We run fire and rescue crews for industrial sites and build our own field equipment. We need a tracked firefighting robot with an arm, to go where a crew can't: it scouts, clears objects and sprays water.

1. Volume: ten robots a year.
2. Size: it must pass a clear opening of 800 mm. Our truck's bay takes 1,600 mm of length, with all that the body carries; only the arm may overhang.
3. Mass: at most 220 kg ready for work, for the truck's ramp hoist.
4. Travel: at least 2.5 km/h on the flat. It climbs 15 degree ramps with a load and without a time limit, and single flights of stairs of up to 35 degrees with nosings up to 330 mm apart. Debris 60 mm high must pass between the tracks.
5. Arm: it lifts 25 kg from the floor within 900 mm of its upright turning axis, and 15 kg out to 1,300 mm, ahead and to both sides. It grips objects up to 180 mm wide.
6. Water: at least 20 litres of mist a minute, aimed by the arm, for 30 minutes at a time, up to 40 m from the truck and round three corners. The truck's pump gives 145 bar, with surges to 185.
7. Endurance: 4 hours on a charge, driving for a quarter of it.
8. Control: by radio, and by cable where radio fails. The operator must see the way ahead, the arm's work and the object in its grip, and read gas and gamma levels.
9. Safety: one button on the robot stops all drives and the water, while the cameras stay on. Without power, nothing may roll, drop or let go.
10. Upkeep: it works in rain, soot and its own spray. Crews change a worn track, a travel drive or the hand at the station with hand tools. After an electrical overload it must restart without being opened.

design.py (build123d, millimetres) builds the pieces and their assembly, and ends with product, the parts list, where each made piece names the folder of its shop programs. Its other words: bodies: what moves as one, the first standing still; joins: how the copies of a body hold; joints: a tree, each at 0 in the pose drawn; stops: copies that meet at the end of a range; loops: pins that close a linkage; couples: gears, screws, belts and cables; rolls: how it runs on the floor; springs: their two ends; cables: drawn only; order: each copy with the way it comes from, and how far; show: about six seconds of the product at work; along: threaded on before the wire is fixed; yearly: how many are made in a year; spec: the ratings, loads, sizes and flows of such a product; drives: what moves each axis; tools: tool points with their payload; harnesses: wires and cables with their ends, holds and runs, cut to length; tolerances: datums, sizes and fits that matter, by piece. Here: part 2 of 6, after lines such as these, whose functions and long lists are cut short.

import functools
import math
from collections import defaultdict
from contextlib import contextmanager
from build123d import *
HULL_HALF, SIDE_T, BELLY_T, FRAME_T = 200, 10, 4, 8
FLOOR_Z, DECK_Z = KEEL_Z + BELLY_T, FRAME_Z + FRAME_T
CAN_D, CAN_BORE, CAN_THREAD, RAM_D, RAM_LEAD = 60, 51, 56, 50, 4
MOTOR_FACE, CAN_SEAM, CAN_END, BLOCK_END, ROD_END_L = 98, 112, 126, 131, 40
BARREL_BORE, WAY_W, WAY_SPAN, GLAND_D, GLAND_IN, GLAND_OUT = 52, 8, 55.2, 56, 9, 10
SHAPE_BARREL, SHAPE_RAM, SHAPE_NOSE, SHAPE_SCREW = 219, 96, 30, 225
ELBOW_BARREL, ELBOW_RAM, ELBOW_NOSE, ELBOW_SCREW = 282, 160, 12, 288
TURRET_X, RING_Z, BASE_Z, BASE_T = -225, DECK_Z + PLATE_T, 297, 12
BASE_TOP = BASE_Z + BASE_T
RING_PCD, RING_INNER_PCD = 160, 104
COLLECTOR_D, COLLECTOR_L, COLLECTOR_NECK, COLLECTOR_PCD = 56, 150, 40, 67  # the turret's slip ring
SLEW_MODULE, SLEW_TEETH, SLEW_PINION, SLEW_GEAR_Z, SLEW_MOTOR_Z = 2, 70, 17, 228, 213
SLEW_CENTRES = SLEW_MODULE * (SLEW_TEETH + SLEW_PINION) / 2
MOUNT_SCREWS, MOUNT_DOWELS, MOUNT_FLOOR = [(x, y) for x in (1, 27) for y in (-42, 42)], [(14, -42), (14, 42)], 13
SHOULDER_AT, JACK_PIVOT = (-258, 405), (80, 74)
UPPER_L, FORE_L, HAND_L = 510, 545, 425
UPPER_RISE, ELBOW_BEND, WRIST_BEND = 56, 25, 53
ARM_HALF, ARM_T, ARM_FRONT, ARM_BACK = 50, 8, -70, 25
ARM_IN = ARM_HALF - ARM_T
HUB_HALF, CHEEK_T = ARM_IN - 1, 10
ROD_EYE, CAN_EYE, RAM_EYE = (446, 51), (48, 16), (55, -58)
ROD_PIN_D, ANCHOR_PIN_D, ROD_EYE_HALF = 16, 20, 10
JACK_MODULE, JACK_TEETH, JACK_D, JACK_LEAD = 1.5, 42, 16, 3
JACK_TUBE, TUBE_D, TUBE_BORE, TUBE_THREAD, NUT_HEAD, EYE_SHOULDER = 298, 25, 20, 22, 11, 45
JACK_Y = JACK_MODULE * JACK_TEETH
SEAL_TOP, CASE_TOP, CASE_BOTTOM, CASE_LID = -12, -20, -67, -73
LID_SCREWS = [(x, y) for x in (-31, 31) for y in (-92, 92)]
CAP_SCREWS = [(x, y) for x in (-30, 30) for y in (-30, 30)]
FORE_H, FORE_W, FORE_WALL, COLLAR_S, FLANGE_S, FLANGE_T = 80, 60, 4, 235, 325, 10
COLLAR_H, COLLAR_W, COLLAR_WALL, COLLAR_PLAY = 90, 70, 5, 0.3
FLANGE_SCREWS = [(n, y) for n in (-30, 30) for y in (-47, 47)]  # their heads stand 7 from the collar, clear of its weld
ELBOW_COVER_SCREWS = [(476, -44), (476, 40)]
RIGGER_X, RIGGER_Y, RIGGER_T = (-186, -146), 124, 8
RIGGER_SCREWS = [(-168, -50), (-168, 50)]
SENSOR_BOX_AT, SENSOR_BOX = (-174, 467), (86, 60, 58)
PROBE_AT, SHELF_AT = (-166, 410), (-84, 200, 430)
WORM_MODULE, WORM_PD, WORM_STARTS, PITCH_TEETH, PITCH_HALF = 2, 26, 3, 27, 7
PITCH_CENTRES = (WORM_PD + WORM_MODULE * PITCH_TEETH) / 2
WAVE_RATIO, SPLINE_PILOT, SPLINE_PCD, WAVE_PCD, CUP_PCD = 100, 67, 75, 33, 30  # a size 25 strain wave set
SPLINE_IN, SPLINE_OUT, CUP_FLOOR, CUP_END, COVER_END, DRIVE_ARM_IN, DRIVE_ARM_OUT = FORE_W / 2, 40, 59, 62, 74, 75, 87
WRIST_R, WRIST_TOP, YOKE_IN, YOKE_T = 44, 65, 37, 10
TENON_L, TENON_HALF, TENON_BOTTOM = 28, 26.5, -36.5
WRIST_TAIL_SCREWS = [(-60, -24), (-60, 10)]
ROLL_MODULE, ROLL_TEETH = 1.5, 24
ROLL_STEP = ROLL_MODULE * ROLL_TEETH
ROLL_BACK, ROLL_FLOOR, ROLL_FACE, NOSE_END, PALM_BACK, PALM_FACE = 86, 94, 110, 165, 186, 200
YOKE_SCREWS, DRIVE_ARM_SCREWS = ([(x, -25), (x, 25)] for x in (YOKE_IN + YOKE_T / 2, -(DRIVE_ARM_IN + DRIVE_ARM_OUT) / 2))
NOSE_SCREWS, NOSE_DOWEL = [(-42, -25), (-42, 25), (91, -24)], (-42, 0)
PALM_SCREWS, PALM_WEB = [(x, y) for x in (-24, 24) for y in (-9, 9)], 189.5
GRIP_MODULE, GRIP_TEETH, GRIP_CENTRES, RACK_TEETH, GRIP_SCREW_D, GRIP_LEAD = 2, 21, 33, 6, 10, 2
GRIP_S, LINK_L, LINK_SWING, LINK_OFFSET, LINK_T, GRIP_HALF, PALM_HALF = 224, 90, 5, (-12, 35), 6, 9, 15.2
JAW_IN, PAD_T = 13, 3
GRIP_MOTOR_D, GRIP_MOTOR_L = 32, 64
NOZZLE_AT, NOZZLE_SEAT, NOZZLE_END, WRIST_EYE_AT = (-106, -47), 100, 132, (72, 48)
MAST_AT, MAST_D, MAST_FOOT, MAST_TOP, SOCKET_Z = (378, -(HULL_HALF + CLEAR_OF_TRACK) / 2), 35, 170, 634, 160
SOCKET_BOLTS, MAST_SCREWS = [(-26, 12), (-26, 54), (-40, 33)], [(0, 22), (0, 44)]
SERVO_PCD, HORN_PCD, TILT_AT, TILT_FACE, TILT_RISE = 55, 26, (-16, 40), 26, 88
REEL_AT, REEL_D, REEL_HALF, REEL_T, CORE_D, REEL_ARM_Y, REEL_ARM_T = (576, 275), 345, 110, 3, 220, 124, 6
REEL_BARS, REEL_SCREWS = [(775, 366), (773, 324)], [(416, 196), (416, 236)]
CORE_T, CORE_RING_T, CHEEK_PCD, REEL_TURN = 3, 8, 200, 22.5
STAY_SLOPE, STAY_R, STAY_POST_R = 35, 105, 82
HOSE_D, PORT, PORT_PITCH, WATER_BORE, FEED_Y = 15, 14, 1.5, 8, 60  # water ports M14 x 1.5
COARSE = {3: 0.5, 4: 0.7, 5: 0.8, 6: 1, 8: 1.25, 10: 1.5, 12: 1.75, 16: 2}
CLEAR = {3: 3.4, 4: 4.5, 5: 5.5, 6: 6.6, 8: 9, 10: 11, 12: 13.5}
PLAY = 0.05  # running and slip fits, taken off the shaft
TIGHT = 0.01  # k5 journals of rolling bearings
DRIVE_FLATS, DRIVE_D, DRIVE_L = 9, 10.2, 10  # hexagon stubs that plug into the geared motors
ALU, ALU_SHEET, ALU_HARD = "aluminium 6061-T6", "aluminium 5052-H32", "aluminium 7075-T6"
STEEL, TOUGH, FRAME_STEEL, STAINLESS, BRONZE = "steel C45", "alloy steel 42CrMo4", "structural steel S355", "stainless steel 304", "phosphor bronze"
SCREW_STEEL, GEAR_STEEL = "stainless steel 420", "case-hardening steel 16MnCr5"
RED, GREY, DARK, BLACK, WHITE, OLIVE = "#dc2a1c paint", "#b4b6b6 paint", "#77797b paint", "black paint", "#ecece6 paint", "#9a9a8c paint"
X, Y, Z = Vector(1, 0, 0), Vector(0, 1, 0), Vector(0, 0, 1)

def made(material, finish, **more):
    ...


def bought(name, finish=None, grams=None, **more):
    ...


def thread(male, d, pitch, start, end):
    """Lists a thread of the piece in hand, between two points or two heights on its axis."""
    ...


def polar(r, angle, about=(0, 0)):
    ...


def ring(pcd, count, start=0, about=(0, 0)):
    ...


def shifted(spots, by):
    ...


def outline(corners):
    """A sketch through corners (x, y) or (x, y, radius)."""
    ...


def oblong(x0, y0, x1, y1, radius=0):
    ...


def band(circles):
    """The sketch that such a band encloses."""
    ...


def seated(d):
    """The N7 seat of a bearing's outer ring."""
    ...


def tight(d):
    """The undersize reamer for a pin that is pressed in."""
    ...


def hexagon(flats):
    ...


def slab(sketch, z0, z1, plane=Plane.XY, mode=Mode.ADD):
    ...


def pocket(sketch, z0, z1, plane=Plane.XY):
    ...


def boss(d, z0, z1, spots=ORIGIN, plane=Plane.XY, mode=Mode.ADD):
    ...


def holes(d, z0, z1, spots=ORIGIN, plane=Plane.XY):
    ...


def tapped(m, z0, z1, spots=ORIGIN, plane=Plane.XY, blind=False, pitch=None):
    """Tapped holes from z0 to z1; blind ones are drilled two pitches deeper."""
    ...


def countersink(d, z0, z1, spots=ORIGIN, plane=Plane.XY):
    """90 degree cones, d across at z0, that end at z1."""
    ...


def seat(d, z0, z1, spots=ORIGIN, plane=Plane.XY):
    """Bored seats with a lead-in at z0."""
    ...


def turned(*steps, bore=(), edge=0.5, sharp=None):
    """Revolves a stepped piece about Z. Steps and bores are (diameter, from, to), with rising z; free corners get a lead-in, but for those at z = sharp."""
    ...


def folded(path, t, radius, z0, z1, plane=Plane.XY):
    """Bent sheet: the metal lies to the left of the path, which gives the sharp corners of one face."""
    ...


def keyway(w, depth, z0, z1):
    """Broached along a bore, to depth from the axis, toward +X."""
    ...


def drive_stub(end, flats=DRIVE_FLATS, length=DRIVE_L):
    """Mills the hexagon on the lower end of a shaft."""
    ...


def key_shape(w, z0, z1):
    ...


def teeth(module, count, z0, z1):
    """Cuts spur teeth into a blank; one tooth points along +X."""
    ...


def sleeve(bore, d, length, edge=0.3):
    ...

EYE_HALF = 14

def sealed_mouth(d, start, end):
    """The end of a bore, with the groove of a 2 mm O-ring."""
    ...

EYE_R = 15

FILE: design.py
def ram(length, nose):
    with BuildPart() as part:
        turned((RAM_D - PLAY, 8, length), (22, length, length + nose), bore=[(42, 8, 28), (42.5, 28, 32), (40, 32, length - 5)], edge=1)
        thread(False, 42, 1.5, 8, 28)
        tapped(12, length + nose, length + nose - 20, blind=True)
    return part.part


@made(ALU_HARD, "aluminium")
def make_shape_ram():
    return ram(SHAPE_RAM, SHAPE_NOSE)


@made(ALU_HARD, "aluminium")
def make_elbow_ram():
    return ram(ELBOW_RAM, ELBOW_NOSE)


def barrel(end):
    with BuildPart() as part:
        start = CAN_SEAM + 0.3
        turned((CAN_D, start, end), bore=[(CAN_THREAD, start, CAN_END + 1), (CAN_THREAD + 0.4, CAN_END + 1, BLOCK_END), (BARREL_BORE, BLOCK_END, end - GLAND_IN), (GLAND_D, end - GLAND_IN, end)], edge=0.5)
        thread(False, CAN_THREAD, 1.5, start, CAN_END + 1)
        for x, y in ((WAY_SPAN / 2, WAY_W / 2), (WAY_W / 2, WAY_SPAN / 2)):
            pocket(oblong(-x, -y, x, y), BLOCK_END, end - GLAND_IN)  # keyways
    return part.part


@made(ALU, "#cfd0d2 paint")
def make_shape_barrel():
    return barrel(SHAPE_BARREL)


@made(ALU, "#cfd0d2 paint")
def make_elbow_barrel():
    return barrel(ELBOW_BARREL)


@made(BRONZE, "#cfd0d2 paint")
def make_ram_gland():
    with BuildPart() as part:
        turned((GLAND_D + 0.08, -GLAND_IN + 0.5, 0), (CAN_D, 0, GLAND_OUT), bore=sealed_mouth(RAM_D + PLAY, -GLAND_IN + 0.5, GLAND_OUT))
    return part.part


# ======== Turret
@made(STEEL, "blackened steel")
def make_slew_gear():
    """Its induction-hardened flanks see 840 MPa at the rated torque, and bear 1150."""
    with BuildPart() as part:
        top = RING_Z + 2
        turned((SLEW_MODULE * (SLEW_TEETH + 2), SLEW_GEAR_Z, SLEW_GEAR_Z + 20), (120, SLEW_GEAR_Z + 20, top), (86 - PLAY, top, top + 4),
               bore=[(120, SLEW_GEAR_Z, SLEW_GEAR_Z + 10), (78, SLEW_GEAR_Z + 10, top + 4)])
        teeth(SLEW_MODULE, SLEW_TEETH, SLEW_GEAR_Z, SLEW_GEAR_Z + 20)
        holes(CLEAR[8], SLEW_GEAR_Z, top, ring(RING_INNER_PCD, 6))
    return part.part


def keyed_gear(module, count, width, bore, key, depth, hub=0):
    with BuildPart() as part:
        turned((module * (count + 2), 0, width), *[(bore + 6, width, width + hub)] * bool(hub), bore=[(bore, 0, width + hub)])
        teeth(module, count, 0, width)
        if key:
            keyway(key, depth, 0, width + hub)
    return part.part


PINION_FACE = (MOUNT_FLOOR + 1, MOUNT_FLOOR + 23)
MOUNT_H = DECK_Z - SLEW_MOTOR_Z


@made(GEAR_STEEL, "blackened steel")
def make_slew_pinion():
    """It runs between two bearings of its own; the motor's shaft only turns it."""
    start, end = PINION_FACE
    with BuildPart() as part:
        turned((25 + TIGHT, MOUNT_FLOOR - 7, MOUNT_FLOOR), (28, MOUNT_FLOOR, start), (SLEW_MODULE * (SLEW_PINION + 2), start, end), (28, end, MOUNT_H), (25 + TIGHT, MOUNT_H, MOUNT_H + 7),
               bore=[(14, MOUNT_FLOOR - 7, MOUNT_H + 7)], edge=0.3)
        teeth(SLEW_MODULE, SLEW_PINION, start, end)
        keyway(5, 9.3, MOUNT_FLOOR - 7, MOUNT_H + 7)
    return part.part


@made(ALU, "aluminium")
def make_slew_mount():
    """Its forked nose keeps the collector's case from turning."""
    nose = COLLECTOR_D / 2 + 2 - SLEW_CENTRES
    with BuildPart() as part:
        slab(outline([(nose, -12, 3), (-20, -50, 6), (34, -50, 6), (34, 50, 6), (-20, 50, 6), (nose, 12, 3)]), 0, MOUNT_H)
        pocket(outline([(nose, -56), (-5, -56), (-5, -33), (26, -33, 8), (26, 33, 8), (-5, 33), (-5, 56), (nose, 56)]), MOUNT_FLOOR, MOUNT_H)
        pocket(band([(nose, 0, 4.2), (nose + 9, 0, 4.2)]), 0, MOUNT_FLOOR)
        seat(40, 0, 5)
        holes(33, 0, MOUNT_FLOOR)
        seat(seated(37), MOUNT_FLOOR, MOUNT_FLOOR - 7)
        holes(CLEAR[5], 0, MOUNT_FLOOR, ring(52, 4, 45))
        holes(10.5, MOUNT_FLOOR - 3, MOUNT_FLOOR, ring(52, 4, 45))
        holes(CLEAR[6], 0, MOUNT_H, MOUNT_SCREWS)
        holes(6, 0, MOUNT_H, MOUNT_DOWELS)
    return part.part


BASE_D = 196


@made(ALU, RED)
def make_turret_base():
    with BuildPart() as part:
        turned((BASE_D, RING_Z + 3, BASE_TOP), bore=[(186, RING_Z + 3, BASE_Z - 1.5), (132, BASE_Z - 1.5, BASE_Z), (COLLECTOR_NECK, BASE_Z, BASE_TOP)], edge=0.7)
        tapped(8, BASE_Z, BASE_TOP, ring(RING_INNER_PCD, 6))
        tapped(8, BASE_Z - 1.5, BASE_TOP, shifted(RIGGER_SCREWS, (-TURRET_X, 0)))
        tapped(4, BASE_Z, BASE_Z + 8, ring(COLLECTOR_PCD, 4, 45), blind=True)
    return part.part


@made(ALU, RED)
def make_turret_lug():
    with BuildPart() as part:
        slab(oblong(90, -10, 126, 10, 3), BASE_TOP - 24, BASE_TOP - 4)
        holes(BASE_D, RING_Z, BASE_TOP)
    return part.part


UPPER_RANGE = (-10 - UPPER_RISE, 90 - UPPER_RISE)


@made(ALU, RED)
def make_turret_cheek():
    """Drawn about the shoulder. The anchor pin of the elbow actuator runs in the slot, whose ends are the hard stops."""
    foot = BASE_TOP - SHOULDER_AT[1]
    with BuildPart() as part:
        slab(band([(-50, foot, 0), (40, foot, 0), (52, 44, -12), (*JACK_PIVOT, 17), (0, 8, 80)]), 0, CHEEK_T)
        holes(64.4, 0, CHEEK_T)
        holes(tight(16), 0, CHEEK_T, [JACK_PIVOT])
        start = 180 - UPPER_RISE - math.degrees(math.atan2(CAN_EYE[1], CAN_EYE[0])) - UPPER_RANGE[1]
        with BuildSketch(mode=Mode.PRIVATE) as slot:
            with BuildLine(mode=Mode.PRIVATE):
                sweep = CenterArc((0, 0), math.hypot(*CAN_EYE), start, UPPER_RANGE[1] - UPPER_RANGE[0])
            SlotArc(sweep, ANCHOR_PIN_D + 6)
        pocket(slot.sketch, 0, CHEEK_T)
    return part.part


def joint_hub(d, bearing, width):
    with BuildPart() as part:
        inner = HUB_HALF - width
        turned((d, -HUB_HALF, HUB_HALF), bore=[(seated(bearing), -HUB_HALF, -inner), (bearing - 6, -inner, -5), (6, -5, 5), (bearing - 6, 5, inner), (seated(bearing), inner, HUB_HALF)])
    return part.part


@made(ALU, RED)
def make_shoulder_hub():
    return joint_hub(64, 55, 13)


@made(ALU, RED)
def make_elbow_hub():
    return joint_hub(56, 47, 12)


def trunnion(journal, width):
    """Z runs outward from the middle of the arm. The bore takes the angle sensor."""
    with BuildPart() as part:
        turned((journal + TIGHT, HUB_HALF - width, HUB_HALF), (journal + 7 - PLAY, HUB_HALF, ARM_HALF), (journal + 33, ARM_HALF, ARM_HALF + 5), bore=[(9, HUB_HALF - width, ARM_HALF + 5)])
        tapped(10, ARM_HALF + 5, ARM_HALF - 5, pitch=1)
        holes(CLEAR[5], ARM_HALF, ARM_HALF + 5, ring(journal + 22, 4, 45))
    return part.part


@made(TOUGH, RED)
def make_shoulder_trunnion():
    return trunnion(30, 13)


@made(TOUGH, RED)
def make_elbow_trunnion():
    return trunnion(25, 12)


SENSOR_BOX_SCREWS = [(-37, 24), (37, -24)]
ANALYSER_SCREWS, PROBE_SCREWS = [(-28, 0), (28, 0)], [(-10, -19), (10, -19)]
AIR_PORTS = [(-13, 0), (13, 0)]  # the analyser breathes through the leg
RIGGER_CLAMP_AT, BASE_CLAMP_Y = (-166, 352), 84


@made(FRAME_STEEL, RED)
def make_outrigger():
    """A U across the turret: instruments on its left leg, the camera and its guard post on the right."""
    front, rear = RIGGER_X
    (x, z), (length, height, _) = SENSOR_BOX_AT, SENSOR_BOX
    left = outline([(front, 300), (rear, 300), (rear, z - height / 2, 6), (x + length / 2, z - height / 2, 5), (x + length / 2, z + height / 2, 5),
                    (x - length / 2, z + height / 2, 5), (x - length / 2, z - height / 2, 5), (front, z - height / 2, 6)])
    right = outline([(front, 300), (rear, 300), (rear, 345, 10), (-100, 385, 10), (-100, SHELF_AT[2], 2), (-128, SHELF_AT[2], 4), (-128, 584, 4), (-154, 584, 4), (-162, 500), (-162, 440, 20), (front, 400, 20)])
    with BuildPart() as part:
        folded([(-RIGGER_Y, 600), (-RIGGER_Y, BASE_TOP), (RIGGER_Y, BASE_TOP), (RIGGER_Y, 600)], RIGGER_T, 12, -230, -90, Plane.YZ)
        for leg, side in ((left, 1), (right, -1)):
            pocket(oblong(-240, 301, -80, 610) - leg, 0, side * RIGGER_Y, Plane.XZ)
        holes(CLEAR[8], BASE_TOP, BASE_TOP + RIGGER_T, RIGGER_SCREWS)
        tapped(4, RIGGER_Y, RIGGER_Y - RIGGER_T, shifted(SENSOR_BOX_SCREWS + ANALYSER_SCREWS, SENSOR_BOX_AT) + shifted(PROBE_SCREWS, PROBE_AT), Plane.XZ)
        tapped(8, RIGGER_Y, RIGGER_Y - RIGGER_T, shifted(AIR_PORTS, SENSOR_BOX_AT), Plane.XZ)
        for side in (-1, 1):
            tapped(4, side * RIGGER_Y, side * (RIGGER_Y - RIGGER_T), ring(26, 2, 90, RIGGER_CLAMP_AT), Plane.XZ)
            tapped(4, BASE_TOP, BASE_TOP + RIGGER_T, ring(26, 2, 90, (RIGGER_CLAMP_AT[0], side * BASE_CLAMP_Y)))
    return part.part


@made(FRAME_STEEL, RED)
def make_camera_shelf():
    with BuildPart() as part:
        root = RIGGER_Y - SHELF_AT[1]
        slab(outline([(-75, root), (22, root, 4), (22, 22, 15), (-25, 22, 15)]), -8, 0)
        holes(14, -8, 0)
        tapped(3, -8, 0, ring(HORN_PCD, 4, 45))
    return part.part


@made(ALU, RED)
def make_instrument_box():
    length, height, depth = SENSOR_BOX
    with BuildPart() as part:
        x, y = length / 2, height / 2
        slab(oblong(-x, -y, x, y, 5), 0, depth)
        pocket(outline([(3 - x, 3 - y, 9), (x - 18, 3 - y, 9), (x - 3, 18 - y, 9), (x - 3, y - 10, 9), (14 - x, y - 10, 9), (3 - x, y - 21, 9)]), 0, depth - 4)
        holes(CLEAR[4], 0, depth, SENSOR_BOX_SCREWS)
        holes(7.5, depth - 4, depth, SENSOR_BOX_SCREWS)
        tapped(8, y, y - 10, [(24, 16)], Plane.ZX)
        pocket(oblong(-5, -y - 1, 5, 4 - y), 0, 10)  # cable way
    return part.part


# ======== Shoulder jack: twin screws in a case that swings on the turret. Z runs along the rods
JACK_SPOTS = [(0, -JACK_Y), (0, JACK_Y)]


def jack_outline():
    return oblong(-38, -102, 38, 102, 10)


@made(ALU, RED)
def make_jack_case():
    with BuildPart() as part:
        lug = HUB_HALF - CHEEK_T - 0.3
        slab(jack_outline(), CASE_BOTTOM, CASE_TOP)
        slab(oblong(-15, -lug, 15, lug, 3), CASE_TOP, 15)
        boss(40, CASE_TOP, SEAL_TOP, JACK_SPOTS)
        holes(18, -lug, lug, plane=Plane.ZX)
        pocket(band([(0, -JACK_Y, 35), (30, -JACK_Y / 2, -7), (0, 0, 35), (30, JACK_Y / 2, -7), (0, JACK_Y, 35), (-30, JACK_Y / 2, -7), (0, 0, 35), (-30, -JACK_Y / 2, -7)]), CASE_BOTTOM, -46)
        holes(27, -46, CASE_TOP, JACK_SPOTS)
        seat(seated(32), SEAL_TOP, -30, JACK_SPOTS)
        seat(seated(32), -46, -36, JACK_SPOTS)
        tapped(5, CASE_BOTTOM, CASE_BOTTOM + 14, LID_SCREWS + CAP_SCREWS, blind=True)
    return part.part


@made(ALU, RED)
def make_jack_lid():
    with BuildPart() as part:
        slab(jack_outline(), CASE_LID, CASE_BOTTOM)
        holes(32, CASE_LID, CASE_BOTTOM)
        holes(CLEAR[5], CASE_LID, CASE_BOTTOM, LID_SCREWS + CAP_SCREWS + ring(46, 4, 45))
    return part.part


JACK_COVER_L, JACK_COVER_SEAT, JACK_SOCKET = 78, 43, 22


@made(ALU, RED)
def make_jack_motor_cover():
    with BuildPart() as part:
        slab(oblong(-36, -36, 36, 36, 6), -JACK_COVER_L, 0)
        holes(66, 3 - JACK_COVER_L, 0)
        holes(CLEAR[5], -JACK_COVER_L, 0, CAP_SCREWS)
        holes(9.5, -JACK_COVER_L, -JACK_COVER_SEAT, CAP_SCREWS)
        holes(30, 28, 36, [(-JACK_SOCKET, 0)], Plane.ZX)  # for the plug
    return part.part


@made(STEEL, "blackened steel")
def make_jack_gear():
    return keyed_gear(JACK_MODULE, JACK_TEETH, 12, 12, 4, 7.8, hub=2)


@made(SCREW_STEEL, "stainless steel")
def make_jack_screw():
    """Tr16 x 3, self-locking. Run right out, it buckles with its rod at 22 kN, three times the drive's peak."""
    with BuildPart() as part:
        turned((10, -66, -59.5), (8.5, -59.5, -57.5), (12 - PLAY, -57.5, -46), (12 + TIGHT, -46, CASE_TOP), (20, CASE_TOP, SEAL_TOP + 3), (JACK_D, SEAL_TOP + 3, 6), (12.4, 6, 12), (JACK_D, 12, 220))
        thread(True, 10, 1, -66, -59.5)
        thread(True, JACK_D, JACK_LEAD, 220, 12)
        pocket(key_shape(4, -57, -47), 3.5, 7, Plane.YZ)
    return part.part


def plug_end(shoulder, *head, bore=()):
    """The thread that goes into a pull rod. Torqued against its shoulder and bonded, it passes the screw's torque on."""
    turned(*head, (TUBE_THREAD - 2.2, shoulder, shoulder + 3), (TUBE_THREAD, shoulder + 3, shoulder + PLUG_L), bore=bore)
    thread(True, TUBE_THREAD, 1.5, shoulder + PLUG_L, shoulder + 3)


PLUG_L, WIPER_D, WIPER_T, WIPER_LIP = 21, 21, 4, 1.5


@made(BRONZE, "bronze")
def make_jack_nut():
    with BuildPart() as part:
        end = NUT_HEAD + PLUG_L
        plug_end(NUT_HEAD, (TUBE_D, 0, NUT_HEAD), bore=[(18, 0, WIPER_LIP), (WIPER_D, WIPER_LIP, WIPER_LIP + WIPER_T), (18, WIPER_LIP + WIPER_T, 7), (JACK_D, 7, end)])
        thread(False, JACK_D, JACK_LEAD, end, 7)
    return part.part


@made("felt", "grey felt")
def make_screw_wiper():
    """Soaked in oil, it wipes the thread ahead of the nut."""
    with BuildPart() as part:
        boss(WIPER_D, 0, WIPER_T)
        holes(JACK_D - 1, 0, WIPER_T)
    return part.part


@made(STEEL, "zinc steel")
def make_rod_plug():
    """Its wide, bushed eye can't cock on the pin, and so keeps the rod from turning with the screw."""
    with BuildPart() as part:
        plug_end(EYE_SHOULDER, (37, -EYE_R, 20), (18, 20, 33), (TUBE_D, 33, EYE_SHOULDER))
        for side in (-1, 1):
            pocket(oblong(-20, side * ROD_EYE_HALF, 20, side * 20), -EYE_R, 20)
        pocket(oblong(-20, -20, 20, 20) - band([(0, 0, EYE_R), (20, -10, 0), (20, 10, 0)]), -20, 20, Plane.ZX)
        holes(ROD_PIN_D + 2, -ROD_EYE_HALF, ROD_EYE_HALF, plane=Plane.ZX)
    return part.part


@made(FRAME_STEEL, "#9c9070 paint")
def make_pull_rod():
    end, relief = JACK_TUBE, TUBE_THREAD + 0.2
    with BuildPart() as part:
        turned((TUBE_D, 0, end), bore=[(TUBE_THREAD, 0, 22), (relief, 22, 26), (TUBE_BORE, 26, end - 26), (relief, end - 26, end - 22), (TUBE_THREAD, end - 22, end)], edge=0)
        thread(False, TUBE_THREAD, 1.5, 0, 22)
        thread(False, TUBE_THREAD, 1.5, end, end - 22)
    return part.part


# ======== Upper arm: a welded channel. X runs from the shoulder to the elbow, Y to its back
WEB_S, TIE_S, WEB_T = (82, 270), (330, 420), 6
ARM_CLAMP_AT, ARM_HOSE_CLAMPS = (100, -24), {"shoulder hose": ((183, -50), 10), "elbow hose": ((436, -30), 34)}
ARM_HOLES, ARM_STRAP_S, ARM_STRAP_W = [(283, -32), (283, -2), (415, -2)], 125, 8
CABLE_SLOT = [(150, -42, 8), (180, -46, 8)]


def arm_side(left):
    with BuildPart() as part:
        slab(band([(-60, -47, 6), (-42, ARM_FRONT + 6, 6), (455, ARM_FRONT + 20, 20), (UPPER_L, 0, 40), (*ROD_EYE, 19), (390, ARM_BACK + 30, -30), (90, ARM_BACK + 30, -30),
                   (*CAN_EYE, 20), (0, 0, 35), (-58, 10, 8)]), 0, ARM_T)
        for journal, spot in ((30, (0, 0)), (25, (UPPER_L, 0))):
            holes(journal + 7, 0, ARM_T, [spot])
            tapped(5, 0, ARM_T, ring(journal + 22, 4, 45, spot))
        holes(ANCHOR_PIN_D, 0, ARM_T, [CAN_EYE])
        holes(ROD_PIN_D, 0, ARM_T, [ROD_EYE])
        if left:
            tapped(4, 0, ARM_T, ELBOW_COVER_SCREWS + ring(26, 2, 90, ARM_CLAMP_AT))
            tapped(5, 0, ARM_T, ARM_HOLES)  # for extra equipment
            pocket(band(CABLE_SLOT), 0, ARM_T)
        else:
            for spot, slope in ARM_HOSE_CLAMPS.values():
                tapped(4, 0, ARM_T, ring(26, 2, 90 + slope, spot))
    return part.part


@made(ALU, RED)
def make_left_arm_side():
    return arm_side(left=True)


@made(ALU, RED)
def make_right_arm_side():
    return arm_side(left=False)


@made(ALU, RED)
def make_arm_web():
    with BuildPart() as part:
        slab(oblong(WEB_S[0], -ARM_IN, WEB_S[1], ARM_IN), 0, WEB_T)
        pocket(oblong(ARM_STRAP_S - 6, -ARM_HALF, ARM_STRAP_S + 6, 4 - ARM_IN, 1), 0, WEB_T)  # for the strap
    return part.part


@made(ALU, RED)
def make_arm_tie():
    with BuildPart() as part:
        slab(oblong(TIE_S[0], -ARM_IN, TIE_S[1], ARM_IN), 0, WEB_T)
    return part.part


ROD_PIN_HALF, ANCHOR_PIN_HALF, ROD_SPACER_T, PIN_WASHER_T = JACK_Y + ROD_EYE_HALF + 0.5, ARM_HALF + 0.3, JACK_Y - ROD_EYE_HALF - 0.5 - ARM_HALF, 3


def arm_pin(d, half):
    """Hardened and tempered to 34 HRC, at which it yields at 900 MPa. A screwed washer keeps each end."""
    with BuildPart() as part:
        turned((d - PLAY, -half, half), edge=1)
        for side in (-1, 1):
            tapped(6, side * half, side * (half - 11), blind=True)
    return part.part


@made(TOUGH, "zinc steel")
def make_rod_pin():
    """225 MPa at the shoulder's peak."""
    return arm_pin(ROD_PIN_D, ROD_PIN_HALF)


@made(STAINLESS, "stainless steel")
def make_rod_spacer():
    with BuildPart() as part:
        boss(24, 0, ROD_SPACER_T)
        holes(ROD_PIN_D + 0.3, 0, ROD_SPACER_T)
    return part.part


@made("stainless steel 303", "stainless steel")
def make_anchor_spacer():
    return sleeve(ANCHOR_PIN_D + 0.2, ANCHOR_PIN_D + 4, ARM_IN - EYE_HALF - 0.5)


@made(TOUGH, "zinc steel")
def make_anchor_pin():
    """360 MPa at the elbow's peak, and 410 in a 2 g bump with the load."""
    return arm_pin(ANCHOR_PIN_D, ANCHOR_PIN_HALF)


@made(STAINLESS, "stainless steel")
def make_pin_washer():
    with BuildPart() as part:
        boss(26, 0, PIN_WASHER_T)
        holes(CLEAR[6], 0, PIN_WASHER_T)
    return part.part


ELBOW_COVER_H = 40


@made(ALU, RED)
def make_elbow_cover():
    """Shields the elbow's angle sensor."""
    with BuildPart() as part:
        slab(outline([(468, -55, 3), (543, -55, 6), (564, -18, 6), (564, 25, 6), (545, 63, 4), (468, 63, 3)]), -ELBOW_COVER_H, 0)
        pocket(outline([(471, -30, 7), (493, -52, 7), (541, -52, 7), (561, -17, 7), (561, 24, 7), (543, 60, 7), (484, 60, 7), (484, 36, 7), (471, 28, 7)]), 3 - ELBOW_COVER_H, 0)
        holes(CLEAR[4], -ELBOW_COVER_H, 0, ELBOW_COVER_SCREWS)
        holes(7.5, -ELBOW_COVER_H, 7 - ELBOW_COVER_H, ELBOW_COVER_SCREWS)
        pocket(oblong(466, -24, 473, -14), -8, 0)  # cable way
    return part.part


# ======== Forearm: two box tubes with a flange between them. X runs from the elbow to the wrist
def box_tube(s0, s1, height=FORE_H, width=FORE_W, wall=FORE_WALL):
    slab(oblong(-height / 2, -width / 2, height / 2, width / 2), s0, s1, Plane.YZ)
    pocket(oblong(wall - height / 2, wall - width / 2, height / 2 - wall, width / 2 - wall), s0, s1, Plane.YZ)


FORE_WAY = (100, -4)


@made(ALU, RED)
def make_forearm_tube():
    """The collar lies on its top; the other three faces are skimmed to pass the tightest collar that the extruder may supply."""
    with BuildPart() as part:
        box_tube(-34, FLANGE_S - FLANGE_T)
        high, wide = FORE_H / 2 - 2 * COLLAR_PLAY, FORE_W / 2 - COLLAR_PLAY
        pocket(oblong(COLLAR_S - 10, -FORE_H, FLANGE_S + 10, -high, 10), -FORE_W, FORE_W)
        for side in (-1, 1):
            pocket(oblong(COLLAR_S - 3, -FORE_H, FLANGE_S, FORE_H), side * wide, side * FORE_W)
        slab(band([(0, 0, 34), (50, -FORE_H / 2 - 2, 0), (FLANGE_S, -FORE_H, 0), (FLANGE_S, FORE_H, 0), (50, FORE_H / 2 + 2, 0)]), -FORE_W, FORE_W, mode=Mode.INTERSECT)
        holes(56.2, -FORE_W / 2, FORE_W / 2)
        tapped(16, -FORE_W / 2, FORE_WALL - FORE_W / 2, [FORE_WAY], pitch=1.5)
    return part.part


@made(ALU, RED)
def make_forearm_clevis():
    with BuildPart() as part:
        slab(band([(42, -FORE_H / 2, 0), (*RAM_EYE, 14), (110, -FORE_H / 2 - 4, 0), (110, -FORE_H / 2, 0)]), -25, 25)
        pocket(oblong(-8.1, 20, 8.1, RAM_EYE[0] + 24, 6.5), -80, -FORE_H / 2, Plane.ZX)
        holes(tight(12), -25, 25, [RAM_EYE])
    return part.part


@made(ALU, RED)
def make_forearm_collar():
    with BuildPart() as part:
        box_tube(COLLAR_S, FLANGE_S - FLANGE_T, COLLAR_H, COLLAR_W, COLLAR_WALL)
    return part.part


def forearm_flange(fixing):
    with BuildPart() as part:
        slab(oblong(-52, -55, 52, 55, 8), 0, FLANGE_T)
        pocket(oblong(-34, -24, 34, 24, 6), 0, FLANGE_T)
        holes(fixing, 0, FLANGE_T, FLANGE_SCREWS)
    return part.part


@made(ALU, RED)
def make_rear_flange():
    return forearm_flange(CLEAR[6])


@made(ALU, RED)
def make_front_flange():
    return forearm_flange(6)  # tapped M6


FORE_CLAMP_AT, WRIST_WAY, WRIST_CLAMP_AT, YOKE_CLAMP_AT = (356, 0), (402, -18), (455, -4), (60, 0)


@made(ALU, RED)
def make_wrist_tube():
    """Its end is milled out to size for the tail of the wrist housing."""
    end = FORE_L - WRIST_R
    with BuildPart() as part:
        box_tube(FLANGE_S + FLANGE_T, end)
        pocket(oblong(-19, FLANGE_S + 24, 19, FORE_L, 8), FORE_H / 2 - FORE_WALL, FORE_H / 2, Plane.ZX)
        pocket(oblong(TENON_BOTTOM, -TENON_HALF, 28, TENON_HALF, 5.5), end - TENON_L - 2, end, Plane.YZ)
        holes(CLEAR[6], -FORE_W / 2, FORE_W / 2, shifted(WRIST_TAIL_SCREWS, (FORE_L, 0)))
        tapped(4, FORE_W / 2, FORE_W / 2 - FORE_WALL, ring(26, 2, 0, FORE_CLAMP_AT))
        tapped(16, FORE_W / 2, FORE_W / 2 - FORE_WALL, [WRIST_WAY], pitch=1.5)
    return part.part


CLAMP_POST = (15, 35, DRIVE_ARM_OUT - FORE_W / 2)


@made(ALU, RED)
def make_clamp_post():
    """Holds the hand's cable level with the drive arm."""
    length, width, height = CLAMP_POST
    with BuildPart() as part:
        slab(oblong(-length / 2, -width / 2, length / 2, width / 2), 0, height)
        tapped(4, height, height - 8, ring(26, 2, 90), blind=True)
    return part.part


GUARD_SCREWS = [(s, y) for s in (COLLAR_S + 22, FORE_L - 10) for y in (-21, 21)]


@made(ALU, RED)
def make_guard_lug():
    with BuildPart() as part:
        slab(oblong(COLLAR_S + 2, -28, COLLAR_S + 42, 28, 3), COLLAR_H / 2, WRIST_TOP)
        tapped(4, WRIST_TOP, WRIST_TOP - 10, GUARD_SCREWS[:2], blind=True)
    return part.part


@made(ALU_SHEET, "#303032 paint")
def make_motor_guard():
    with BuildPart() as part:
        slab(oblong(COLLAR_S + 12, -28, FORE_L, 28, 5), 0, 2)
        holes(CLEAR[4], 0, 2, GUARD_SCREWS)
    return part.part


# ======== Wrist pitch: a light worm stage turns the wave generator of a strain wave set. Drawn about the pitch axis, with Z to the right
PITCH_MOTOR_EARS = [(8, -24), (8, 24)]
SPLINE_SCREWS, WAVE_SCREWS, CUP_SCREWS = ring(SPLINE_PCD, 12, 15), ring(WAVE_PCD, 4, 45), ring(CUP_PCD, 8, 22.5)


@made(ALU, RED)
def make_wrist_housing():
    with BuildPart() as part:
        half, inside = FORE_W / 2, TENON_HALF - 0.1
        slab(outline([(-WRIST_R, -WRIST_R), (WRIST_R, -WRIST_R, 40), (WRIST_R, WRIST_TOP, 14), (-WRIST_R, WRIST_TOP)]), -half, half)
        slab(oblong(TENON_BOTTOM + 0.1, -inside, 18, inside, 6), -WRIST_R - TENON_L, -WRIST_R, Plane.YZ)
        seat(SPLINE_PILOT, half, 27)
        seat(seated(62), 27, 15)
        holes(61, 15, -8)
        seat(seated(47), -8, -15)
        seat(seated(42), -15, -28)
        holes(30, -half, -28)
        seat(seated(32), -WRIST_R, 34, [(PITCH_CENTRES, 0)], Plane.YZ)
        holes(27, 34, 35, [(PITCH_CENTRES, 0)], Plane.YZ)
        tapped(4, -WRIST_R, 10 - WRIST_R, shifted(PITCH_MOTOR_EARS, (PITCH_CENTRES, 0)), Plane.YZ, blind=True)
        tapped(4, half, half - 11.5, SPLINE_SCREWS, blind=True)
        tapped(4, WRIST_TOP, WRIST_TOP - 10, [(y, s - FORE_L) for s, y in GUARD_SCREWS[2:]], Plane.ZX, blind=True)
        for side in (-1, 1):
            tapped(6, side * inside, side * (inside - 15), WRIST_TAIL_SCREWS, blind=True)
    return part.part


@made(ALU, RED)
def make_wrist_cover():
    with BuildPart() as part:
        turned((2 * WRIST_R, SPLINE_OUT - 3, COVER_END), bore=[(85, SPLINE_OUT - 3, SPLINE_OUT), (66, SPLINE_OUT, CUP_END + 2), (seated(52), CUP_END + 2, CUP_END + 9), (46, CUP_END + 9, COVER_END)], edge=0.4)
        holes(CLEAR[4], SPLINE_OUT, COVER_END, SPLINE_SCREWS)
        holes(7.5, COVER_END - 4, COVER_END, SPLINE_SCREWS)
    return part.part


@made(STAINLESS, "stainless steel")
def make_bearing_retainer():
    with BuildPart() as part:
        boss(SPLINE_PILOT - 0.5, 0, 1)
        holes(56, 0, 1)
    return part.part


WORM_HALF, WORM_END, WORM_PIN, WHEEL_BORE = 14, 24, -19, 38


@made(TOUGH, "steel")
def make_worm_shaft():
    with BuildPart() as part:
        turned((DRIVE_D, -34 - DRIVE_L, -34), (12 + TIGHT, -34, 33.5))
        holes(tight(4), -7, 7, [(0, WORM_PIN)], Plane.YZ)
        drive_stub(-34 - DRIVE_L)
    return part.part


@made(STEEL, "steel")
def make_pitch_hub():
    with BuildPart() as part:
        end = SPLINE_IN - 1
        turned((35 + TIGHT, -15, -8), (WHEEL_BORE + 0.04, -8, PITCH_HALF), (45, PITCH_HALF, 15), (40 + TIGHT, 15, end), bore=[(27, -15, end)], edge=0.3)
        pocket(key_shape(4, -6, 4), WHEEL_BORE / 2 - 2.5, 25, Plane.YZ)
        tapped(3, end, end - 8, WAVE_SCREWS, blind=True)
    return part.part


@made(TOUGH, "zinc steel")
def make_wrist_shaft():
    """The floor of the flexspline is clamped between its flange and the output ring."""
    with BuildPart() as part:
        end, flange = YOKE_IN + YOKE_T - 0.5, CUP_FLOOR - 12
        turned((20 + TIGHT, -end, -16), (23, -16, flange), (40, flange, CUP_FLOOR), (20 - PLAY, CUP_FLOOR, DRIVE_ARM_OUT - 2))
        pocket(oblong(-12, -12, 12, 12) - hexagon(17 - PLAY), -YOKE_IN, -end)
        tapped(6, CUP_FLOOR, flange, CUP_SCREWS)
    return part.part


@made(TOUGH, "zinc steel")
def make_output_ring():
    with BuildPart() as part:
        turned((43, CUP_END, CUP_END + 2), (40 + TIGHT, CUP_END + 2, DRIVE_ARM_IN), bore=[(20, CUP_END, DRIVE_ARM_IN)], edge=0.3)
        holes(CLEAR[6], CUP_END, DRIVE_ARM_IN, CUP_SCREWS)
    return part.part


def yoke_blank(t, m):
    slab(band([(0, 0, 22), (ROLL_BACK - 24, -31, 0), (ROLL_BACK, -31, 0), (ROLL_BACK, 31, 0), (ROLL_BACK - 24, 31, 0)]), 0, t)
    tapped(m, ROLL_BACK, ROLL_BACK - 3 * m, [(y, t / 2) for _, y in YOKE_SCREWS], Plane.YZ, blind=True)


@made(ALU_HARD, OLIVE)
def make_yoke_arm():
    with BuildPart() as part:
        yoke_blank(YOKE_T, 5)
        pocket(hexagon(17), 0, YOKE_T)
    return part.part


@made(ALU_HARD, OLIVE)
def make_drive_arm():
    t = DRIVE_ARM_OUT - DRIVE_ARM_IN
    with BuildPart() as part:
        yoke_blank(t, 6)
        holes(20, 0, t)
        holes(CLEAR[6], 0, t, CUP_SCREWS)
        tapped(4, 0, t, ring(26, 2, 90, YOKE_CLAMP_AT))
    return part.part


# ======== Wrist roll. Z runs along the hand, X to the robot's left, Y up
CLAMP_S = 99
CLAMP_SCREWS = [(CLAMP_S, WRIST_EYE_AT[0] + x) for x in (-16, 16)]
RING_COVER_SCREWS, RING_LEAD_S, RING_COVER_WALL = [(-18, 0), (18, 0)], ROLL_BACK - 6, (14, 17)


def roll_outline():
    return oblong(-49, -32, 98, 32, 7)

@made(ALU, OLIVE)
def make_roll_case():
    """Its ear carries the nozzle beyond the sweep of the shut gripper."""
    with BuildPart() as part:
        motor, (x, y) = (2 * ROLL_STEP, 0), NOZZLE_AT
        slab(oblong(-DRIVE_ARM_OUT - 1, -32, 98, 32, 7), ROLL_BACK, ROLL_FACE)
        slab(band([(x, y, 14), (x + 40, y + 7, -8), (-50, -25, 7), (-81, 0, 7), (x + 10, y + 29, -8)]), NOZZLE_SEAT, ROLL_FACE)
        pocket(band([(0, 0, 20.5), (*motor, 20.5)]), ROLL_FLOOR, ROLL_FACE)
        holes(12.5, ROLL_BACK, ROLL_FLOOR)
        tapped(3, ROLL_BACK, ROLL_FLOOR, RING_COVER_SCREWS)
        holes(tight(10), ROLL_BACK, ROLL_FLOOR, [(ROLL_STEP, 0)])
        holes(tight(6), ROLL_BACK, ROLL_FACE, [NOSE_DOWEL])
        holes(20, ROLL_BACK, ROLL_FLOOR, [motor])
        holes(CLEAR[4], ROLL_BACK, ROLL_FLOOR, ring(31, 4, 45, motor))
        holes(8, ROLL_FLOOR - 4, ROLL_FLOOR, ring(31, 4, 45, motor))
        holes(18, NOZZLE_SEAT, ROLL_FACE, [NOZZLE_AT])
        holes(CLEAR[5], ROLL_BACK, ROLL_FACE, YOKE_SCREWS)
        holes(CLEAR[6], ROLL_BACK, ROLL_FACE, DRIVE_ARM_SCREWS)
        tapped(5, ROLL_FACE, ROLL_FACE - 13, NOSE_SCREWS, blind=True)
        tapped(4, 32, 24, CLAMP_SCREWS, Plane.ZX, blind=True)
    return part.part


def lead_notch(width, mouth=ROLL_BACK):
    return band([(RING_LEAD_S, 0, width / 2), (mouth, -width / 2, 0), (mouth, width / 2, 0)])


@made(ALU, OLIVE)
def make_slip_ring_cover():
    """Keeps the spray off the slip ring, whose cable lies in a notch of the rim; the grommet there is squeezed against the case."""
    inside, outside = RING_COVER_WALL
    with BuildPart() as part:
        slab(oblong(-23, -12, 23, outside, 5), ROLL_BACK - 3, ROLL_BACK)
        slab(oblong(-12, -12, 12, outside, 6), ROLL_BACK - 11.5, ROLL_BACK)
        pocket(oblong(-9.5, -9.5, 9.5, inside, 4.5), ROLL_BACK - 10, ROLL_BACK)
        holes(CLEAR[3], ROLL_BACK - 3, ROLL_BACK, RING_COVER_SCREWS)
        pocket(lead_notch(7), inside - 1, outside, Plane.ZX)
    return part.part


@bought("slit U-shaped sealing grommet for a 3 mm cable and a 7 mm notch in 3 mm", "black rubber", material="rubber EPDM")
def make_notch_grommet():
    inside, outside = RING_COVER_WALL
    with BuildPart() as part:
        slab(lead_notch(7.6, ROLL_BACK + 0.3), inside, outside, Plane.ZX)
        for lip in (inside - 1.5, outside):
            slab(lead_notch(8, ROLL_BACK + 0.3), lip, lip + 1.5, Plane.ZX)
        holes(3, inside - 1.5, outside + 1.5, [(RING_LEAD_S, 0)], Plane.ZX)
    return part.part


@made(ALU, OLIVE)
def make_roll_nose():
    """It carries the far end of the idler's pin; that pin and a dowel set it on the case."""
    with BuildPart() as part:
        slab(roll_outline(), ROLL_FACE, ROLL_FACE + 5)
        boss(60, ROLL_FACE, NOSE_END)
        holes(49, ROLL_FACE, NOSE_END)
        seat(seated(52), ROLL_FACE, 131)
        seat(seated(52), NOSE_END, NOSE_END - 7)
        holes(CLEAR[5], ROLL_FACE, ROLL_FACE + 5, YOKE_SCREWS + NOSE_SCREWS)
        holes(10, ROLL_FACE, ROLL_FACE + 5, [(ROLL_STEP, 0)])
        holes(6, ROLL_FACE, ROLL_FACE + 5, [NOSE_DOWEL])
    return part.part


@made(GEAR_STEEL, "blackened steel")
def make_roll_pinion():
    return keyed_gear(ROLL_MODULE, ROLL_TEETH, 13, 12, 4, 7.8)


@made(GEAR_STEEL, "blackened steel")
def make_roll_idler():
    return keyed_gear(ROLL_MODULE, ROLL_TEETH, ROLL_FACE - ROLL_FLOOR - 0.4, 14, 0, 0)


@made(TOUGH, "blackened steel")
def make_roll_spindle():
    """Hollow, for the slip ring and the grip motor, on which an O-ring shuts it. Its induction-hardened flanks see 960 MPa at the rated torque, and bear 1150."""
    with BuildPart() as part:
        turned((ROLL_MODULE * (ROLL_TEETH + 2), 95, 107), (30, 107, 120.2), (40, 120.2, 122.15), (37.5, 122.15, 124), (40 + TIGHT, 124, NOSE_END), (43, NOSE_END, 179), (60, 179, PALM_BACK),
               bore=[(14, 95, 102), (8, 102, 106), (25, 106, 124), *sealed_mouth(GRIP_MOTOR_D + 0.1, 124, PALM_BACK)])
        teeth(ROLL_MODULE, ROLL_TEETH, 95, 107)
        tapped(4, PALM_BACK, 179, PALM_SCREWS)
    return part.part


@made(ALU, RED)
def make_camera_clamp():
    with BuildPart() as part:
        x, y = WRIST_EYE_AT
        slab(oblong(CLAMP_S - 10, x - 22, CLAMP_S + 10, x + 22, 3), 32, 66, Plane.ZX)
        holes(22, CLAMP_S - 10, CLAMP_S + 10, [WRIST_EYE_AT])
        holes(CLEAR[4], 32, 66, CLAMP_SCREWS, Plane.ZX)
    return part.part


@made(ALU, WHITE)
def make_lens_hood():
    """Screws onto the camera's nose and draws it against the clamp."""
    with BuildPart() as part:
        turned((31, 0, 22), bore=[(22, 0, 9), (26, 9, 22)])
        thread(False, 22, 1, 0, 9)
    return part.part


SWIRL_S, SWIRL_D, SWIRL_T, SWIRL_HOLE, SWIRL_SKEW = NOZZLE_SEAT + 18, 11, 5, 2.5, 30
SWIRL_WAYS = [Rot(0, 0, 120 * k) * Pos(2.4, 0, SWIRL_T / 2) * Rot(SWIRL_SKEW, 0, 0) for k in range(3)]


@made("stainless steel 303", "stainless steel")
def make_nozzle():
    """A pressure-swirl atomiser: a cone of mist, about 24 litres a minute at 100 bar."""
    start, chamber = NOZZLE_SEAT + 0.5, SWIRL_S + SWIRL_T
    with BuildPart() as part:
        turned((18 - PLAY, start, ROLL_FACE), (24, ROLL_FACE, NOZZLE_END - 6), (18, NOZZLE_END - 6, NOZZLE_END),
               bore=[(PORT, start, NOZZLE_SEAT + 14), (PORT - PORT_PITCH, NOZZLE_SEAT + 14, SWIRL_S), (SWIRL_D, SWIRL_S, chamber),
                     (WATER_BORE, chamber, NOZZLE_END - 2), (2.5, NOZZLE_END - 2, NOZZLE_END)])
        thread(False, PORT, PORT_PITCH, start, NOZZLE_SEAT + 14)
        pocket(oblong(-14, -14, 14, 14) - hexagon(21), ROLL_FACE + 4, NOZZLE_END)
    return part.part


@made("stainless steel 303", "stainless steel")
def make_swirl_insert():
    """Three skew holes spin the water in the chamber before the orifice."""
    with BuildPart() as part:
        turned((SWIRL_D + 0.04, 0, SWIRL_T), edge=0.3)
        for place in SWIRL_WAYS:
            holes(SWIRL_HOLE, -SWIRL_T, SWIRL_T, plane=Plane(place))
    return part.part


# ======== Gripper: a screw draws a double rack, which swings two parallelograms between two plates. Flat pieces have X along the hand and Y outward
BRIDGE_S, BRIDGE_FLOOR, BRIDGE_END = 262, 269, 279
PALM_PLATE_SCREWS = [(193, -40), (193, 40), (274, -8), (274, 8)]
GRIP_PITCH, GRIP_R = math.pi * GRIP_MODULE, GRIP_MODULE * GRIP_TEETH / 2
RACK_LINE, RACK_L = GRIP_CENTRES - GRIP_R, RACK_TEETH * GRIP_PITCH
RACK_S = GRIP_S + GRIP_R * math.radians(90 + LINK_SWING) - 10 * GRIP_PITCH


@made(ALU_HARD, OLIVE)
def make_palm_base():
    with BuildPart() as part:
        slab(oblong(-48, -PALM_HALF, 48, PALM_HALF, 2), PALM_BACK, PALM_FACE)
        pocket(oblong(-15, -20, 15, 20), PALM_WEB, PALM_FACE)
        holes(16, PALM_BACK, PALM_WEB)
        holes(CLEAR[4], PALM_BACK, PALM_FACE, PALM_SCREWS)
        holes(8, PALM_FACE - 5, PALM_FACE, PALM_SCREWS)
        holes(CLEAR[3], PALM_BACK, PALM_WEB, ring(26, 4, 45))
        countersink(3 * SUNK_HEAD, PALM_WEB, PALM_WEB - 2, ring(26, 4, 45))
        for side in (-1, 1):
            tapped(5, side * PALM_HALF, side * (PALM_HALF - 10), PALM_PLATE_SCREWS[:2], Plane.ZX, blind=True)
    return part.part


@made(ALU_HARD, OLIVE)
def make_palm_plate():
    with BuildPart() as part:
        s, y, nose = GRIP_S + LINK_OFFSET[0], GRIP_CENTRES + LINK_OFFSET[1], BRIDGE_END - 6
        slab(band([(PALM_BACK + 4, -46, 4), (s, -y, 11), (nose, -8, 8), (nose, 8, 8), (s, y, 11), (PALM_BACK + 4, 46, 4)]), 0, 4)
        holes(tight(8), 0, 4, [(s, y), (s, -y), (GRIP_S, GRIP_CENTRES), (GRIP_S, -GRIP_CENTRES)])
        holes(CLEAR[5], 0, 4, PALM_PLATE_SCREWS)
    return part.part


@made(BRONZE, "bronze")
def make_screw_bridge():
    """Takes the screw's thrust: on needles when the jaws close, and on a washer when they open."""
    with BuildPart() as part:
        slab(oblong(-13, -PALM_HALF, 13, PALM_HALF), BRIDGE_S, BRIDGE_END)
        holes(21.3, BRIDGE_S, BRIDGE_FLOOR)
        holes(8, BRIDGE_FLOOR, BRIDGE_END)
        for side in (-1, 1):
            tapped(5, side * PALM_HALF, side * (PALM_HALF - 10), PALM_PLATE_SCREWS[2:], Plane.ZX, blind=True)
    return part.part


GRIP_STUB = (6, 7)  # across its flats, and long


@made(SCREW_STEEL, "stainless steel")
def make_grip_screw():
    """Tr10 x 2, self-locking. Its hexagon floats in the motor's output, which so takes no thrust."""
    start, run_out, shoulder = PALM_WEB - 0.5, BRIDGE_S - 3.5, BRIDGE_END + 0.1
    with BuildPart() as part:
        turned((6.8, start, start + 10), (GRIP_SCREW_D, start + 10, run_out), (7.4, run_out, BRIDGE_S), (21, BRIDGE_S, BRIDGE_FLOOR - 4), (8 - PLAY, BRIDGE_FLOOR - 4, shoulder),
               (4.7, shoulder, shoulder + 1.6), (6, shoulder + 1.6, shoulder + 6), edge=0.3)
        thread(True, GRIP_SCREW_D, GRIP_LEAD, start + 10, run_out)
        thread(True, 6, COARSE[6], shoulder + 6, shoulder + 1.6)
        drive_stub(start, *GRIP_STUB)
    return part.part


@made(TOUGH, "zinc steel")
def make_grip_rack():
    root, tip, half = RACK_LINE - 1.25 * GRIP_MODULE, RACK_LINE + GRIP_MODULE, PALM_HALF - 0.1
    narrow, wide = (GRIP_PITCH / 4 + 0.075 + (x - RACK_LINE) * math.tan(math.radians(20)) for x in (root, tip))
    with BuildPart() as part:
        slab(oblong(-tip, -half, tip, half), 0, RACK_L)
        for side in (-1, 1):
            gap = outline([(side * root, -narrow), (side * tip, -wide), (side * tip, wide), (side * root, narrow)])
            pocket(Sketch([Pos(0, k * GRIP_PITCH) * gap.face() for k in range(RACK_TEETH + 1)]), -half, half, Plane.XZ)
        holes(14, 0, RACK_L)
    return part.part


@made(BRONZE, "bronze")
def make_grip_nut():
    with BuildPart() as part:
        turned((14.04, -24, 0), (18.5, 0, 4), bore=[(GRIP_SCREW_D, -24, 4)], edge=0.3)
        thread(False, GRIP_SCREW_D, GRIP_LEAD, -24, 4)
    return part.part


GRIP_DOWELS = [(-11, 0), (11, 0)]


@made(TOUGH, "zinc steel")
def make_grip_wheel():
    """2.1 kN on its teeth at the peak: 180 MPa at their roots."""
    with BuildPart() as part:
        turned((GRIP_MODULE * (GRIP_TEETH + 2), -GRIP_HALF, GRIP_HALF), bore=[(10, -GRIP_HALF, GRIP_HALF)])
        teeth(GRIP_MODULE, GRIP_TEETH, -GRIP_HALF, GRIP_HALF)
        holes(tight(5), -GRIP_HALF, GRIP_HALF, GRIP_DOWELS)
    return part.part


@made(ALU_HARD, "#b9b9ac paint")
def make_drive_link():
    with BuildPart() as part:
        slab(band([(0, 0, 18), (34, -28, -20), (LINK_L, 0, 8), (34, 28, -20)]), 0, LINK_T)
        holes(8 + PLAY, 0, LINK_T, [(0, 0), (LINK_L, 0)])
        holes(tight(5), 0, LINK_T, GRIP_DOWELS)
    return part.part


@made(ALU_HARD, "#b9b9ac paint")
def make_guide_link():
    """Forked at the finger's end."""
    with BuildPart() as part:
        half = GRIP_HALF + LINK_T
        slab(band([(0, 0, 8), (LINK_L, 0, 8)]), -half, half)
        pocket(oblong(-GRIP_HALF - 0.1, 13, GRIP_HALF + 0.1, LINK_L + 20, 5), -8, 8, Plane.ZX)
        holes(8 + PLAY, -half, half, [(0, 0), (LINK_L, 0)])
    return part.part


FINGER_L, JAW_S, JAW_HALF, PAD_L = HAND_L - GRIP_S - LINK_L, 22, 17, 16
VEE_S, VEE_HALF, VEE_SLOPE = 58, 16, 30  # a cross vee keeps bars and pipes from pivoting
VEE_ROOT = (VEE_S, VEE_HALF * math.tan(math.radians(VEE_SLOPE)) - JAW_IN)
PADS = [((JAW_S + 10, -JAW_IN), 0), ((FINGER_L - 11, -JAW_IN), 0), (polar(-10.2, VEE_SLOPE, VEE_ROOT), VEE_SLOPE), (polar(10.2, -VEE_SLOPE, VEE_ROOT), -VEE_SLOPE)]


@made(ALU_HARD, OLIVE)
def make_finger():
    with BuildPart() as part:
        tongue = GRIP_HALF - 0.15
        slab(band([(0, -4, 9), (FINGER_L - 2, 2 - JAW_IN, 2), (FINGER_L - 4, -3, 4), (40, 38, -24), (*LINK_OFFSET, 9)]), -JAW_HALF, JAW_HALF)
        for side in (-1, 1):
            pocket(oblong(-30, -20, JAW_S, 50), side * tongue, side * JAW_HALF)
        pocket(outline([polar(-30, VEE_SLOPE, VEE_ROOT), polar(30, -VEE_SLOPE, VEE_ROOT), (*VEE_ROOT, 3.5)]), -JAW_HALF, JAW_HALF)
        for start, end in ((30, VEE_S - 5), (VEE_S + 5, FINGER_L - 8)):
            pocket(oblong(-11, start, 11, end, 5.5), -3, 30, Plane.ZX)
        holes(tight(8), -tongue, tongue, [(0, 0), LINK_OFFSET])
    return part.part


@made("rubber NBR", "black rubber")
def make_finger_pad():
    with BuildPart() as part:
        slab(oblong(-PAD_L / 2, 1 - JAW_HALF, PAD_L / 2, JAW_HALF - 1, 2), 0, PAD_T)
    return part.part


# ======== Camera mast and heads
@made(ALU, RED)
def make_mast_socket():
    """The left track runs past it at both ends of the idler's swing."""
    with BuildPart() as part:
        half = -MAST_AT[1] - HULL_HALF
        slab(outline([(-50, half), (-50, -10, 4), (-22, -half, 12), (21.5, -half, 18), (21.5, half)]), 0, 66)
        seat(MAST_D + 0.2, 66, MAST_FOOT - SOCKET_Z)
        holes(24, 0, 66)
        tapped(8, half, half - 12, [(z, x) for x, z in SOCKET_BOLTS], Plane.ZX, blind=True)
        tapped(8, -50, -15, MAST_SCREWS, Plane.YZ)
    return part.part


@made(ALU, RED)
def make_mast_tube():
    return sleeve(MAST_D - 5, MAST_D, MAST_TOP - MAST_FOOT, 0)


PAN_H, HEAD_CLAMP_X, SERVO_SOCKET = 41, 38, 20


@made(ALU, RED)
def make_pan_housing():
    with BuildPart() as part:
        turned((64, -12, PAN_H), bore=[(MAST_D + 0.2, -12, 0), (30, 0, 4), (46, 4, PAN_H)], edge=1)
        tapped(3, PAN_H, PAN_H - 7, ring(SERVO_PCD, 4, 45), blind=True)
    return part.part


HOSE_ARM_R, HOSE_ARM_TURN, HOSE_ARM_Z = 120, 110, 30


@made(ALU, RED)
def make_hose_arm():
    """Holds the feed hose outside the sweep of the camera head."""
    with BuildPart() as part:
        slab(oblong(20, -10, HOSE_ARM_R + 20, 10, 4), -8, 0)
        holes(64, -8, 0)
        tapped(4, -8, 0, ring(26, 2, 0, (HOSE_ARM_R, 0)))
    return part.part


@made(ALU, RED)
def make_tilt_housing():
    """Its foot stands on the pan axis; the servo lies across in the cube."""
    x, z = TILT_AT
    with BuildPart() as part:
        slab(oblong(x - 31, -TILT_FACE - 46, x + 31, -TILT_FACE, 3), 0, z + 32)
        slab(outline([(-18, -TILT_FACE - 12), (x + 31, -TILT_FACE - 12), (x + 31, -TILT_FACE, 9), (HEAD_CLAMP_X + 8, -TILT_FACE, 8), (HEAD_CLAMP_X + 8, 18, 4), (-18, 18, 12)]), 0, 8)
        tapped(4, 0, 8, ring(26, 2, 90, (HEAD_CLAMP_X, 0)))
        holes(46, TILT_FACE, TILT_FACE + 43, [TILT_AT], Plane.XZ)
        tapped(3, TILT_FACE, TILT_FACE + 7, ring(SERVO_PCD, 4, 45, TILT_AT), Plane.XZ, blind=True)
        holes(12, 0, 8)
        holes(CLEAR[3], 0, 8, ring(HORN_PCD, 4, 45))
        holes(13, x, x + 31, [(-TILT_FACE - SERVO_SOCKET, z)], Plane.YZ)  # for the plug
    return part.part


CAMERA_SCREWS = [(-11, 0), (11, 0)]
CAMERA_OUT, BRACKET_T, TRIM_BOLT = 30, 5, (0, TILT_RISE - 25)


@made(ALU_SHEET, "#9b9da0 paint")
def make_camera_bracket():
    with BuildPart() as part:
        slab(outline([(-20, -20, 15), (20, -20, 15), (20, TILT_RISE, 3), (-20, TILT_RISE, 3)]), 0, BRACKET_T)
        holes(CLEAR[3], 0, BRACKET_T, ring(HORN_PCD, 4, 45))
        holes(CLEAR[6], 0, BRACKET_T, [TRIM_BOLT])
    return part.part


@made(ALU_SHEET, "#9b9da0 paint")
def make_camera_angle():
    """One bolt clamps it to the bracket, and so sets the middle of the camera's tilt."""
    with BuildPart() as part:
        folded([(TRIM_BOLT[1] - 14, BRACKET_T), (TILT_RISE, BRACKET_T), (TILT_RISE, CAMERA_OUT + 12)], BRACKET_T, 6, -20, 20, Plane.YZ)
        holes(CLEAR[6], BRACKET_T, 2 * BRACKET_T, [TRIM_BOLT])
        holes(CLEAR[4], TILT_RISE - BRACKET_T, TILT_RISE, [(CAMERA_OUT, x) for x, _ in CAMERA_SCREWS], Plane.ZX)
    return part.part


# ======== Hose reel. Z runs along its axis, to the robot's left
STAY_POST_AT, CHEEK_SCREWS = polar(STAY_POST_R, STAY_SLOPE, REEL_AT), ring(CHEEK_PCD, 8)


@made(ALU, RED)
def make_reel_arm():
    with BuildPart() as part:
        slab(outline([(402, 174, 6), (790, 314, 8), (790, 381, 8), (402, 280, 6)]), 0, REEL_ARM_T)
        holes(30, 0, REEL_ARM_T, [REEL_AT])
        holes(CLEAR[8], 0, REEL_ARM_T, REEL_BARS + REEL_SCREWS)
        holes(CLEAR[6], 0, REEL_ARM_T, [STAY_POST_AT])
    return part.part


@made(ALU_SHEET, RED)
def make_reel_cheek():
    with BuildPart() as part:
        boss(REEL_D, 0, REEL_T)
        holes(30.4, 0, REEL_T)
        holes(CLEAR[5], 0, REEL_T, CHEEK_SCREWS)
        holes(6, 0, REEL_T, [(0, 60)])  # vent and drain
    return part.part


PIPE_L, COUPLING_L = 90, 44
NECK_WINDOW = (-64, FEED_Y - 13, 14, FEED_Y + 13, 10)
NECK_TAIL = Plane((0, 0, 34), z_dir=(0, -math.cos(math.radians(15)), -math.sin(math.radians(15))))
FEED_PIPE = Plane((3, 0, FEED_Y), x_dir=-Z, z_dir=X).location
FEED_NECK = FEED_PIPE * Pos(0, 0, PIPE_L - 10)
SADDLE = FEED_NECK * NECK_TAIL.location * Pos(0, 0, COUPLING_L)  # Z along the hose from the end of its crimp sleeve, X into the drum
SADDLE_L, SADDLE_HALF, SADDLE_EAR, SADDLE_SCREWS = 22, 31, -4, [(-23, 13), (23, 13)]
DRUM_AXES = Plane(SADDLE.inverse())


@made(ALU, RED)
def make_reel_core():
    """The gooseneck lies in its window, and leads the hose out along it."""
    with BuildPart() as part:
        half = REEL_HALF - REEL_T
        turned((CORE_D, -half, half), bore=[(CORE_D - 2 * CORE_T, -half, half)], edge=0)
        pocket(oblong(*NECK_WINDOW), 0, CORE_D, Plane.YZ)
        holes(10.2, 0, CORE_D, [(0, -FEED_Y)], Plane.YZ)
        holes(CLEAR[6], 0, 20, SADDLE_SCREWS, Plane(SADDLE * Plane.YZ.location))
    return part.part
